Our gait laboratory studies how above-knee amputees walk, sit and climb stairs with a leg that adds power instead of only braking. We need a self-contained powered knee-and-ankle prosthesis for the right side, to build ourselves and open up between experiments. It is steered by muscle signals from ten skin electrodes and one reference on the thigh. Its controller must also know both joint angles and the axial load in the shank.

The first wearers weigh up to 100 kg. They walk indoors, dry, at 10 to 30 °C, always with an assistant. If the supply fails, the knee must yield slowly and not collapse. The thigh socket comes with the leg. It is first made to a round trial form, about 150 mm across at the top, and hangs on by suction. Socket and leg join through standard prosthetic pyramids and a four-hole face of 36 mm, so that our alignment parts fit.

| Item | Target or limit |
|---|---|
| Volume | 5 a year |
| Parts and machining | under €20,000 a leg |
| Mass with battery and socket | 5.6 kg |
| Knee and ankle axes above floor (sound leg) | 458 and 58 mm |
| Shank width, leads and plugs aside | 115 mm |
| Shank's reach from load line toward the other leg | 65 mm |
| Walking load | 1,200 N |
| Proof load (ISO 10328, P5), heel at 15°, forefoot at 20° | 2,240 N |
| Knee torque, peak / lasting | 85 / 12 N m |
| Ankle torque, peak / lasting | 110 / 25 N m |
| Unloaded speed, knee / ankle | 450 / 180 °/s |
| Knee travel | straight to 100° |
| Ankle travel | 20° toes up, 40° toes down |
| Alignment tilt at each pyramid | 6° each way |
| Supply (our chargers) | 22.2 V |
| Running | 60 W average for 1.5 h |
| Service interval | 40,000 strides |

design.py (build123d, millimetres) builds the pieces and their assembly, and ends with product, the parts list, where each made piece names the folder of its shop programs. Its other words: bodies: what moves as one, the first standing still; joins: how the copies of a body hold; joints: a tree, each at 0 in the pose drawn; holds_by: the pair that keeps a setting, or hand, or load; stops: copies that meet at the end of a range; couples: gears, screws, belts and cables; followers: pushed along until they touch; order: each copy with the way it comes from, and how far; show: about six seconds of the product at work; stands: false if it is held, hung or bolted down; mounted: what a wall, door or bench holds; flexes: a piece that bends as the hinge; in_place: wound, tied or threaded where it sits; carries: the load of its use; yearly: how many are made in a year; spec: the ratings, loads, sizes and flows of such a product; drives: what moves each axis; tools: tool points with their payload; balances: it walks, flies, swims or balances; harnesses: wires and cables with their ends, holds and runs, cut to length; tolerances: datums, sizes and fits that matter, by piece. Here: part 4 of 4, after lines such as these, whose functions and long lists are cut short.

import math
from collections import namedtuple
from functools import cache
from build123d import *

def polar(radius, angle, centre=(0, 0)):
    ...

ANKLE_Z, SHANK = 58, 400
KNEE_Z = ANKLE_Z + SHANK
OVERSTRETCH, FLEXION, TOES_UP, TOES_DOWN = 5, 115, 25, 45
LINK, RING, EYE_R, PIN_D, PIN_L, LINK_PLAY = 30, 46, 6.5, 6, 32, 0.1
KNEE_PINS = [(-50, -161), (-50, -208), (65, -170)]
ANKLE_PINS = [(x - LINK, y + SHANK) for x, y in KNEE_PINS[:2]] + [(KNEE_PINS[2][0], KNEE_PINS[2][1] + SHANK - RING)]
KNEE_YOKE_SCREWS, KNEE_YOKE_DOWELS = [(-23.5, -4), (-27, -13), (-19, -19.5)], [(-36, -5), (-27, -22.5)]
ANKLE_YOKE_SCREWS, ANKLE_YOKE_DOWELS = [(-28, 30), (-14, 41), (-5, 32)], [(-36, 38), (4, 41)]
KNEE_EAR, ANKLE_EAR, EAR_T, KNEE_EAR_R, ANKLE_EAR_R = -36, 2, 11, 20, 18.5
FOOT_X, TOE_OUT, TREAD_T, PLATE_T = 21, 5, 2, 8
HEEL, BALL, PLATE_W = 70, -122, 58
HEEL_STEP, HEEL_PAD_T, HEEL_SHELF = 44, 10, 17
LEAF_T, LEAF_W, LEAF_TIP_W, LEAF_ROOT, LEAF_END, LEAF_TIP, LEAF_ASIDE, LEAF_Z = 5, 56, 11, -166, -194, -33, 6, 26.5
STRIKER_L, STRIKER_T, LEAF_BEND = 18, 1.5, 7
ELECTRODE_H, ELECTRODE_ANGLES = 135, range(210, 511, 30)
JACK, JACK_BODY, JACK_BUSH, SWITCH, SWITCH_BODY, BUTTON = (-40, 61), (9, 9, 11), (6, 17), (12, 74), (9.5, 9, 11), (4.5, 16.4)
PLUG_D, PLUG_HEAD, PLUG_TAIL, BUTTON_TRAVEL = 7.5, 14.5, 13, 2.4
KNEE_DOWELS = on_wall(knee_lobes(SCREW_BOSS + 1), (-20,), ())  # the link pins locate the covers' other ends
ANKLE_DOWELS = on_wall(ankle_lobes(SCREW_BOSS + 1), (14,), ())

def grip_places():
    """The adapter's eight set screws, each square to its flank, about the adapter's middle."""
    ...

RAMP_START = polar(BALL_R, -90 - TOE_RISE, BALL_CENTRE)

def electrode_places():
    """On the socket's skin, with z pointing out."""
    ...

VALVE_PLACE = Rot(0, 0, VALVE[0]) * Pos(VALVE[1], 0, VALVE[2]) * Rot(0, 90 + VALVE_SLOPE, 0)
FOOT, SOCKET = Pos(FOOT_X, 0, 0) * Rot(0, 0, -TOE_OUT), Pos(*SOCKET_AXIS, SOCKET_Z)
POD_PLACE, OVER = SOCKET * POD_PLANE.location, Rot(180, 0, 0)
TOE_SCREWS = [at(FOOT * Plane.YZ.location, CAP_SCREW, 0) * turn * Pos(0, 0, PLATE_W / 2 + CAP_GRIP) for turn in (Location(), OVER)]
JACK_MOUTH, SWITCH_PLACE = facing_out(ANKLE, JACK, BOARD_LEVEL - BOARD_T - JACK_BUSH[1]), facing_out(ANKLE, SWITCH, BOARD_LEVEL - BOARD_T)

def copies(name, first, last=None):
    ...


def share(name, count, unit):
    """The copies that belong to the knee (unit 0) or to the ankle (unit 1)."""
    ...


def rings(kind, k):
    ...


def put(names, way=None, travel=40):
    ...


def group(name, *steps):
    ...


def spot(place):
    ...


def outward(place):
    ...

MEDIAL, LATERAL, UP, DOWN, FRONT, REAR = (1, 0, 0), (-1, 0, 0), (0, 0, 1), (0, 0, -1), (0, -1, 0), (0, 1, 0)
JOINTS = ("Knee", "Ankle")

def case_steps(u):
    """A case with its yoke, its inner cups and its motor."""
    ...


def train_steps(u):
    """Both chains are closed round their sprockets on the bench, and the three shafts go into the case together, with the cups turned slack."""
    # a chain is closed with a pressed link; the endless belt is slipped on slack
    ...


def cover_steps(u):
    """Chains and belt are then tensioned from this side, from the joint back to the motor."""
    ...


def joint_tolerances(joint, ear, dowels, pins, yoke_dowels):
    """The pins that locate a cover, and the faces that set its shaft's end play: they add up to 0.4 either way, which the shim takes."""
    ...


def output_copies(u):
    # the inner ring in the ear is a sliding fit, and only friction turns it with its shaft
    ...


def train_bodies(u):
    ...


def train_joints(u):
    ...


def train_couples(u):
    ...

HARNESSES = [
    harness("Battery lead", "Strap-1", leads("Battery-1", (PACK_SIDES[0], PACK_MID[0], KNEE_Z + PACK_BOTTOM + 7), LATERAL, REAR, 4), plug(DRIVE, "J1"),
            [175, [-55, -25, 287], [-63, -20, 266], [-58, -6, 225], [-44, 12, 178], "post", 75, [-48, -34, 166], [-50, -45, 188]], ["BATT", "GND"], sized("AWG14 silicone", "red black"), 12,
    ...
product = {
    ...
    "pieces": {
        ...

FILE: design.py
        "Double adapter": {"bought": "prosthetic double pyramid receiver, titanium", "finish": "chrome", "material": "titanium", "grams": 70,
                           "threads": [{"male": False, "d": 8, "pitch": 1.25, "from": spot(place), "to": spot(place * Pos(0, 0, -7))} for place in grip_places()]},
        "Socket pyramid": {"bought": "prosthetic four-hole male pyramid, titanium", "finish": "stainless steel", "material": "titanium", "grams": 65},
        "Electrode": {"bought": "stainless dome skin electrode, 12 mm, with lead", "finish": "stainless steel", "material": "stainless steel", "grams": 3},
        # screws into metal, and the roller's stud, are set with medium thread lock
        "Cover screw": {"bought": "ISO4762 M3x10", "finish": "blackened steel"},
        "Sleeve screw": {"bought": "ISO4762 M3x8"},
        "Port screw": {"bought": "ISO7380 M6x6", "finish": "blackened steel"},
        "Ankle motor screw": {"bought": "ISO4762 M4x10"},
        "Knee pinch screw": {"bought": "ISO4762 M3x12"},
        "Ankle pinch screw": {"bought": "ISO4762 M5x30"},
        "Idler nut": {"bought": "ISO4035 M5"},
        "Resistor screw": {"bought": "ISO7380 M3x10"},
        **{name: {"bought": "ISO7380 M2.5x6"} for name in ("Pod screw", "Guard screw", "Encoder screw")},
        **{name: {"bought": "ISO7380 M3x6"} for name in ("Sprocket screw", "Pulley screw", "Rim screw", "Bridge screw", "Board screw", "Lid screw")},
        **{name: {"bought": "ISO7380 M3x8"} for name in ("Cradle screw", "Carrier screw", "Toe screw")},
        "Output screw": {"bought": "ISO7380 M4x8"},
        "Leaf screw": {"bought": "ISO7380 M6x12"},
        "Knee motor screw": {"bought": "ISO10642 M3x8"},
        "Pyramid screw": {"bought": "ISO10642 M4x12"},
        "Yoke screw": {"bought": "ISO10642 M4x16"},
        "Upper yoke screw": {"bought": "ISO4762 M4x20"},  # class 12.9, tightened to 4.5 N m
        "Socket screw": {"bought": "ISO10642 M6x12"},
        "Foot screw": {"bought": "ISO10642 M6x18"},
        "Pinion set screw": {"bought": "ISO4026 M3x5"},
        "Link set screw": {"bought": "ISO4026 M4x3", "finish": "blackened steel"},
        "Adapter set screw": {"bought": "ISO4026 M8x12"},
        **{f"{name} dowel": {"bought": f"hardened dowel pin ISO 8734, {size}", "finish": "steel", "material": "bearing steel 100Cr6", "grams": grams}
           for names, size, grams in ((("Sprocket", "Pulley"), "3 x 6", 0.3), (("Cover", "Yoke", "Output"), "4 x 10", 1)) for name in names},
        **{f"{name} pin": {"bought": f"hardened dowel pin ISO 8734, {d} x {PIN_L}", "finish": "steel", "material": "bearing steel 100Cr6", "grams": grams}
           for name, d, grams in (("Link", 8, 12.5), ("Ring", PIN_D, 7))},
        "Pod insert": {"bought": "INSERT M2.5x4"},
        "Insert": {"bought": "INSERT M3x4"},
    },
    "bodies": {
        "thigh": ["Socket-1", "Knee bracket-1", *output_copies(0)],
        "shank": [*[f"{joint} {name}-1" for joint in JOINTS for name in ("case", "cover", "yoke", "motor", "output chain", "middle chain", "belt")],
                  *[copy for name, count in {
                      "Knee stop pad": 2, "Lead guard": 1, "Guard screw": 2, "Port screw": 1, "Link bush": 8, "Cover screw": 12, "Cover dowel": 2, "Yoke screw": 5, "Yoke dowel": 4,
                      "Upper yoke screw": 1, "Link": 2, "Load ring": 1, "Strain gauge": 1, "Link pin": 4, "Ring pin": 2, "Link set screw": 4, "Port cap": 8, "Joint shim": 2,
                      "Joint bearing outer ring": 4, "Slow bearing outer ring": 2,
                      "Fast bearing outer ring": 2, "Floor bearing outer ring": 4, "Spindle bearing outer ring": 1, "Large eccentric": 2, "Small eccentric": 2, "Inner eccentric": 4,
                      "Slow tie bar": 2, "Fast tie bar": 2, "Rim screw": 8, "Idler stud": 2, "Idler bearing inner ring": 4, "Idler nut": 2, "Sleeve screw": 3,
                      "Heat bridge": 1, "Bridge screw": 2, "Gap pad": 1, "Brake resistor": 1, "Resistor screw": 1, "Encoder board": 2, "Encoder screw": 4,
                      "Motor sleeve": 1, "Knee motor screw": 3, "Ankle motor screw": 3, "Battery cradle": 1, "Cradle screw": 3, "Battery": 1, "Strap": 1,
                      "Electronics carrier": 1, "Carrier screw": 4, "Insert": 13, "Drive board": 1, "Control board": 1, "Board screw": 8, "Carrier lid": 1,
                      "Lid screw": 5, "Signal socket": 1, "Signal plug": 1, "Stop switch": 1, "Roller stud": 1, "Spring roller": 1}.items() for copy in copies(name, 1, count)]],
        "foot": [*output_copies(1), "Foot bracket-1", "Foot plate-1", "Sole tread-1", "Heel pad-1", "Toe cap-1", "Heel cap-1", *copies("Foot screw", 1, 3),
                 "Ankle pinch screw-1", "Ankle stop pad-1", *copies("Leaf screw", 1, 3), *copies("Toe screw", 1, 2)],
        **train_bodies(0), **train_bodies(1),
        "spring": ["Leaf spring-1", "Striker plate-1"],
        "button": ["Stop button-1"],
    },
    "joins": [
        *[[copy, f"{joint} case-1", "press"] for u, joint in enumerate(JOINTS) for copy in [f"Cover dowel-{u + 1}", *share("Yoke dowel", 2, u), *share("Link pin", 2, u)]],
        *[[copy, f"{joint} shaft-1", "press"] for u, joint in enumerate(JOINTS) for copy in share("Output dowel", 2, u) + [f"Joint bearing inner ring-{2 * u + 2}"]],
        *[[f"Joint bearing outer ring-{2 * u + 1}", f"{joint} yoke-1", "press"] for u, joint in enumerate(JOINTS)],
        *[[copy, f"Slow shaft-{k}", "press"] for k in (1, 2) for copy in (*share("Sprocket dowel", 2, k - 1), rings("Slow", k)[0], rings("Floor", 2 * k - 1)[0])],
        *[[copy, f"Fast shaft-{k}", "press"] for k in (1, 2) for copy in (f"Pulley dowel-{k}", rings("Fast", k)[0], rings("Floor", 2 * k)[0])],
        *[[copy, f"Link-{k + 1}", "press"] for k in (0, 1) for copy in share("Link bush", 4, k)],
        *[[f"Port cap-{k}", piece, "press"] for k, piece in enumerate(["Knee cover-1"] * 4 + ["Ankle cover-1"] * 3 + ["Knee case-1"], 1)],
        # retaining compound in the bores: at 10 MPa it holds 5 N m at the knee and 13 at the ankle, against peaks of 0.54 and 1.05
        *[[f"{joint} pinion-1", f"{joint} rotor-1", "glue"] for joint in JOINTS],
        *[[f"Joint shim-{u + 1}", f"{joint} cover-1", "glue"] for u, joint in enumerate(JOINTS)],  # a drop keeps the picked shim in its seat when the cover is off
        ["Spindle bearing outer ring-1", "Knee cover-1", "press"],
        ["Knee bracket-1", "Knee shaft-1", "clamp"], ["Foot bracket-1", "Ankle shaft-1", "clamp"],
        *[[f"{shaft} tie bar-{k}", f"{size} eccentric-{k}", "glue"] for k in (1, 2) for shaft, size in (("Slow", "Large"), ("Fast", "Small"))],
        *[[copy, f"Idler stud-{u + 1}", "glue"] for u in (0, 1) for copy in share("Idler bearing inner ring", 2, u)],
        *[[f"Magnet holder-{u + 1}", other, "glue"] for u, joint in enumerate(JOINTS) for other in (f"{joint} shaft-1", f"Encoder magnet-{u + 1}")],
        *[[copy, "Load ring-1", "press"] for copy in copies("Ring pin", 1, 2)],
        *[[copy, "Electronics carrier-1", "press"] for copy in copies("Insert", 1, 13)],  # knurled inserts, melted in
        *[[copy, "Socket-1", "press"] for copy in copies("Pod insert", 1, 4)],  # melted in too
        *[[copy, "Socket-1", "glue"] for copy in ["Socket anchor-1", "Suction valve-1", *copies("Electrode", 1, len(ELECTRODE_ANGLES))]],
        *[[copy, "Knee yoke-1", "glue"] for copy in copies("Knee stop pad", 1, 2)],
        *[[copy, "Foot plate-1", "glue"] for copy in ["Sole tread-1", "Heel cap-1", "Heel pad-1", "Ankle stop pad-1"]],
        ["Heel pad-1", "Sole tread-1", "glue"], ["Gap pad-1", "Heat bridge-1", "glue"],
        ["Signal socket-1", "Control board-1", "solder"], ["Stop switch-1", "Control board-1", "solder"],
        ["Signal plug-1", "Signal socket-1", "snap"],
        ["Striker plate-1", "Leaf spring-1", "glue"], ["Strain gauge-1", "Load ring-1", "glue"],
        ["Strap-1", "Battery cradle-1", "tie"], ["Strap-1", "Battery-1", "tie"],  # pulled tight round both and closed by its hooks and loops
    ],
    "joints": [
        {"name": "knee", "type": "hinge", "on": "thigh", "moves": "shank", "at": [0, 0, KNEE_Z], "axis": MEDIAL, "range": [-OVERSTRETCH, FLEXION]},
        {"name": "ankle", "type": "hinge", "on": "shank", "moves": "foot", "at": [FOOT_X, 0, ANKLE_Z], "axis": MEDIAL, "range": [-TOES_UP, TOES_DOWN]},
        *train_joints(0), *train_joints(1),
        {"name": "leaf", "type": "hinge", "on": "foot", "moves": "spring", "at": spot(FOOT * Pos(0, LEAF_ROOT, LEAF_Z + LEAF_T / 2)),
         "axis": outward(FOOT * Rot(0, -90, 0)), "range": [0, LEAF_BEND], "flexes": "Leaf spring-1"},
        {"name": "stop", "type": "slide", "on": "shank", "moves": "button", "at": spot(SWITCH_PLACE * Pos(0, 0, SWITCH_BODY[2])), "axis": MEDIAL,
         "range": [0, BUTTON_TRAVEL], "holds_by": ["Stop button-1", "Stop switch-1"]},
    ],
    "couples": train_couples(0) + train_couples(1),
    "followers": [{"joint": "leaf", "between": ["Striker plate-1", "Spring roller-1"], "toward": -1}],
    "stops": [{"joint": "knee", "at": -OVERSTRETCH, "between": ["Knee bracket-1", "Knee stop pad-1"]},
              {"joint": "knee", "at": FLEXION, "between": ["Knee bracket-1", "Knee stop pad-2"]},
              {"joint": "ankle", "at": -TOES_UP, "between": ["Ankle yoke-1", "Foot plate-1"]},
              {"joint": "ankle", "at": TOES_DOWN, "between": ["Ankle yoke-1", "Ankle stop pad-1"]}],
    # torques at 90% efficiency; speeds without load, with the pack charged to 24 V
    "drives": [{"joint": "knee", "by": ["Knee motor-1", "Knee rotor-1"], "rated": 15, "peak": 85, "speed": 540, "brake": False},
               {"joint": "ankle", "by": ["Ankle motor-1", "Ankle rotor-1"], "rated": 30, "peak": 110, "speed": 218, "brake": False}],
    "tools": [{"on": "Sole tread-1", "at": spot(FOOT * Pos(0, (HEEL + BALL) / 2)), "payload_kg": 0.5}],  # all that the leg swings is a shoe
    "order": [
        *case_steps(0), put("Port cap-8", LATERAL, 10),
        group("knee head", put("Knee bracket-1"), put("Knee pyramid-1", UP), put(copies("Pyramid screw", 1, 4), UP), put("Double adapter-1", UP),
              *[put(f"Adapter set screw-{k + 1}", outward(place)) for k, place in enumerate(grip_places()[:5])]),
        *train_steps(0),
        group("ankle unit", *case_steps(1), *train_steps(1)), put("@ankle unit", DOWN, 90),
        *[step for k in (1, 2) for step in (
            group(f"link {k}", put(f"Link-{k}"), put(share("Link bush", 2, 2 * k - 2), LATERAL), put(share("Link bush", 2, 2 * k - 1), MEDIAL),
                  put(f"Link set screw-{2 * k - 1}", FRONT), put(f"Link set screw-{2 * k}", REAR)),
            put(f"@link {k}", MEDIAL))],
        group("load sensor", put("Load ring-1"), put(copies("Ring pin", 1, 2), MEDIAL), put("Strain gauge-1", REAR)), put("@load sensor", MEDIAL),
        *cover_steps(0), *cover_steps(1), put("Port screw-1", FRONT), put(copies("Port cap", 1, 7), MEDIAL),
        group("sole", put("Foot plate-1"), put("Heel pad-1", DOWN), put("Sole tread-1", DOWN),
              put(["Ankle stop pad-1", "Heel cap-1"], UP), put("Leaf spring-1", UP), put("Striker plate-1", UP), put(copies("Leaf screw", 1, 3), UP),
              put("Toe cap-1", UP), *[put(f"Toe screw-{k + 1}", outward(place)) for k, place in enumerate(TOE_SCREWS)]),
        put("@sole", DOWN), put(copies("Foot screw", 1, 3), DOWN),
        put("Lead guard-1", LATERAL), put(copies("Guard screw", 1, 2), LATERAL),
        put(copies("Encoder board", 1, 2), LATERAL), put(copies("Encoder screw", 1, 4), LATERAL),
        group("carrier", put("Electronics carrier-1"), put(copies("Insert", 1, 13), LATERAL)), put("@carrier", LATERAL, 70), put(copies("Carrier screw", 1, 4), LATERAL),
        put(["Heat bridge-1", "Brake resistor-1"], LATERAL), put([*copies("Bridge screw", 1, 2), "Resistor screw-1", "Gap pad-1"], LATERAL, 50),
        group("controller", put("Control board-1"), put("Signal socket-1", LATERAL), put(["Stop switch-1", "Stop button-1"], LATERAL)),
        put("@controller", LATERAL), put("Drive board-1", LATERAL), put(copies("Board screw", 1, 8), LATERAL),
        put("Carrier lid-1", LATERAL), put(copies("Lid screw", 1, 5), LATERAL),
        put("Battery cradle-1", LATERAL, 15), put(copies("Cradle screw", 1, 3), LATERAL),
        group("socket", put("Socket-1"), put(copies("Pod insert", 1, 4), LATERAL), put("Suction valve-1", outward(VALVE_PLACE)),
              *[put(f"Electrode-{k + 1}", outward(place * OVER), 20) for k, place in enumerate(electrode_places())],
              put("Amplifier board-1", LATERAL), put(copies("Pod screw", 1, 2), LATERAL), put("Pod lid-1", LATERAL), put(copies("Pod screw", 3, 4), LATERAL),
              put("Socket anchor-1", UP, 260), put("Socket pyramid-1", DOWN), put(copies("Socket screw", 1, 4), DOWN)),
        {"put": ["@socket"], "path": [[-2.2, 0, 8], [0, 0, 40]]},  # its pyramid slides in under the set screw that faces the case
        *[put(f"Adapter set screw-{k + 6}", outward(place), 80) for k, place in enumerate(grip_places()[5:])],
        put("Battery-1", FRONT, 80), {"put": ["Strap-1"], "in_place": "threaded"},
        put("Signal plug-1", LATERAL),
    ],
    "tolerances": {**joint_tolerances("Knee", KNEE_EAR, KNEE_DOWELS, KNEE_PINS, KNEE_YOKE_DOWELS), **joint_tolerances("Ankle", ANKLE_EAR, ANKLE_DOWELS, ANKLE_PINS, ANKLE_YOKE_DOWELS)},
    "harnesses": HARNESSES,
    "show": [{"move": {"knee": 18, "ankle": -18}, "seconds": 0.7}, {"move": {"knee": 45, "ankle": 18}, "seconds": 0.6},
             {"move": {"knee": 65, "ankle": -10}, "seconds": 0.6}, {"move": {"knee": 0, "ankle": 0}, "seconds": 1},
             {"move": {"knee": 95, "ankle": 35}, "seconds": 1.3}, {"move": {"knee": 70, "ankle": -20}, "seconds": 0.8},
             {"move": {"knee": 0, "ankle": 0}, "seconds": 1.2}],
    "balances": True,  # it walks, but the wearer keeps the balance
    "stands": False,
    "mounted": ["Socket-1"],  # worn on the thigh, which moves too
    "carries": [{"on": ["Foot plate-1"], "newtons": 1200, "way": UP}],  # a wearer of 100 kg, walking
    "spec": {"grams": 5600, "volts": 22.2, "watts": 60, "run_hours": 1.5,
             # proof loads, at 15 degrees on the heel and 20 on the forefoot
             "loads": [*[{"on": "Foot plate-1", "newtons": 2240, "way": [0, *polar(1, angle)], "at": spot(FOOT * Pos(0, y, z))}
                         for y, z, angle in ((HEEL - 16, TREAD_T + HEEL_PAD_T, 105), (RAMP_START[0], RAMP_START[1] + TREAD_T, 70))],
                       {"joint": "knee", "newton_metres": 85}, {"joint": "ankle", "newton_metres": 110}]},
}
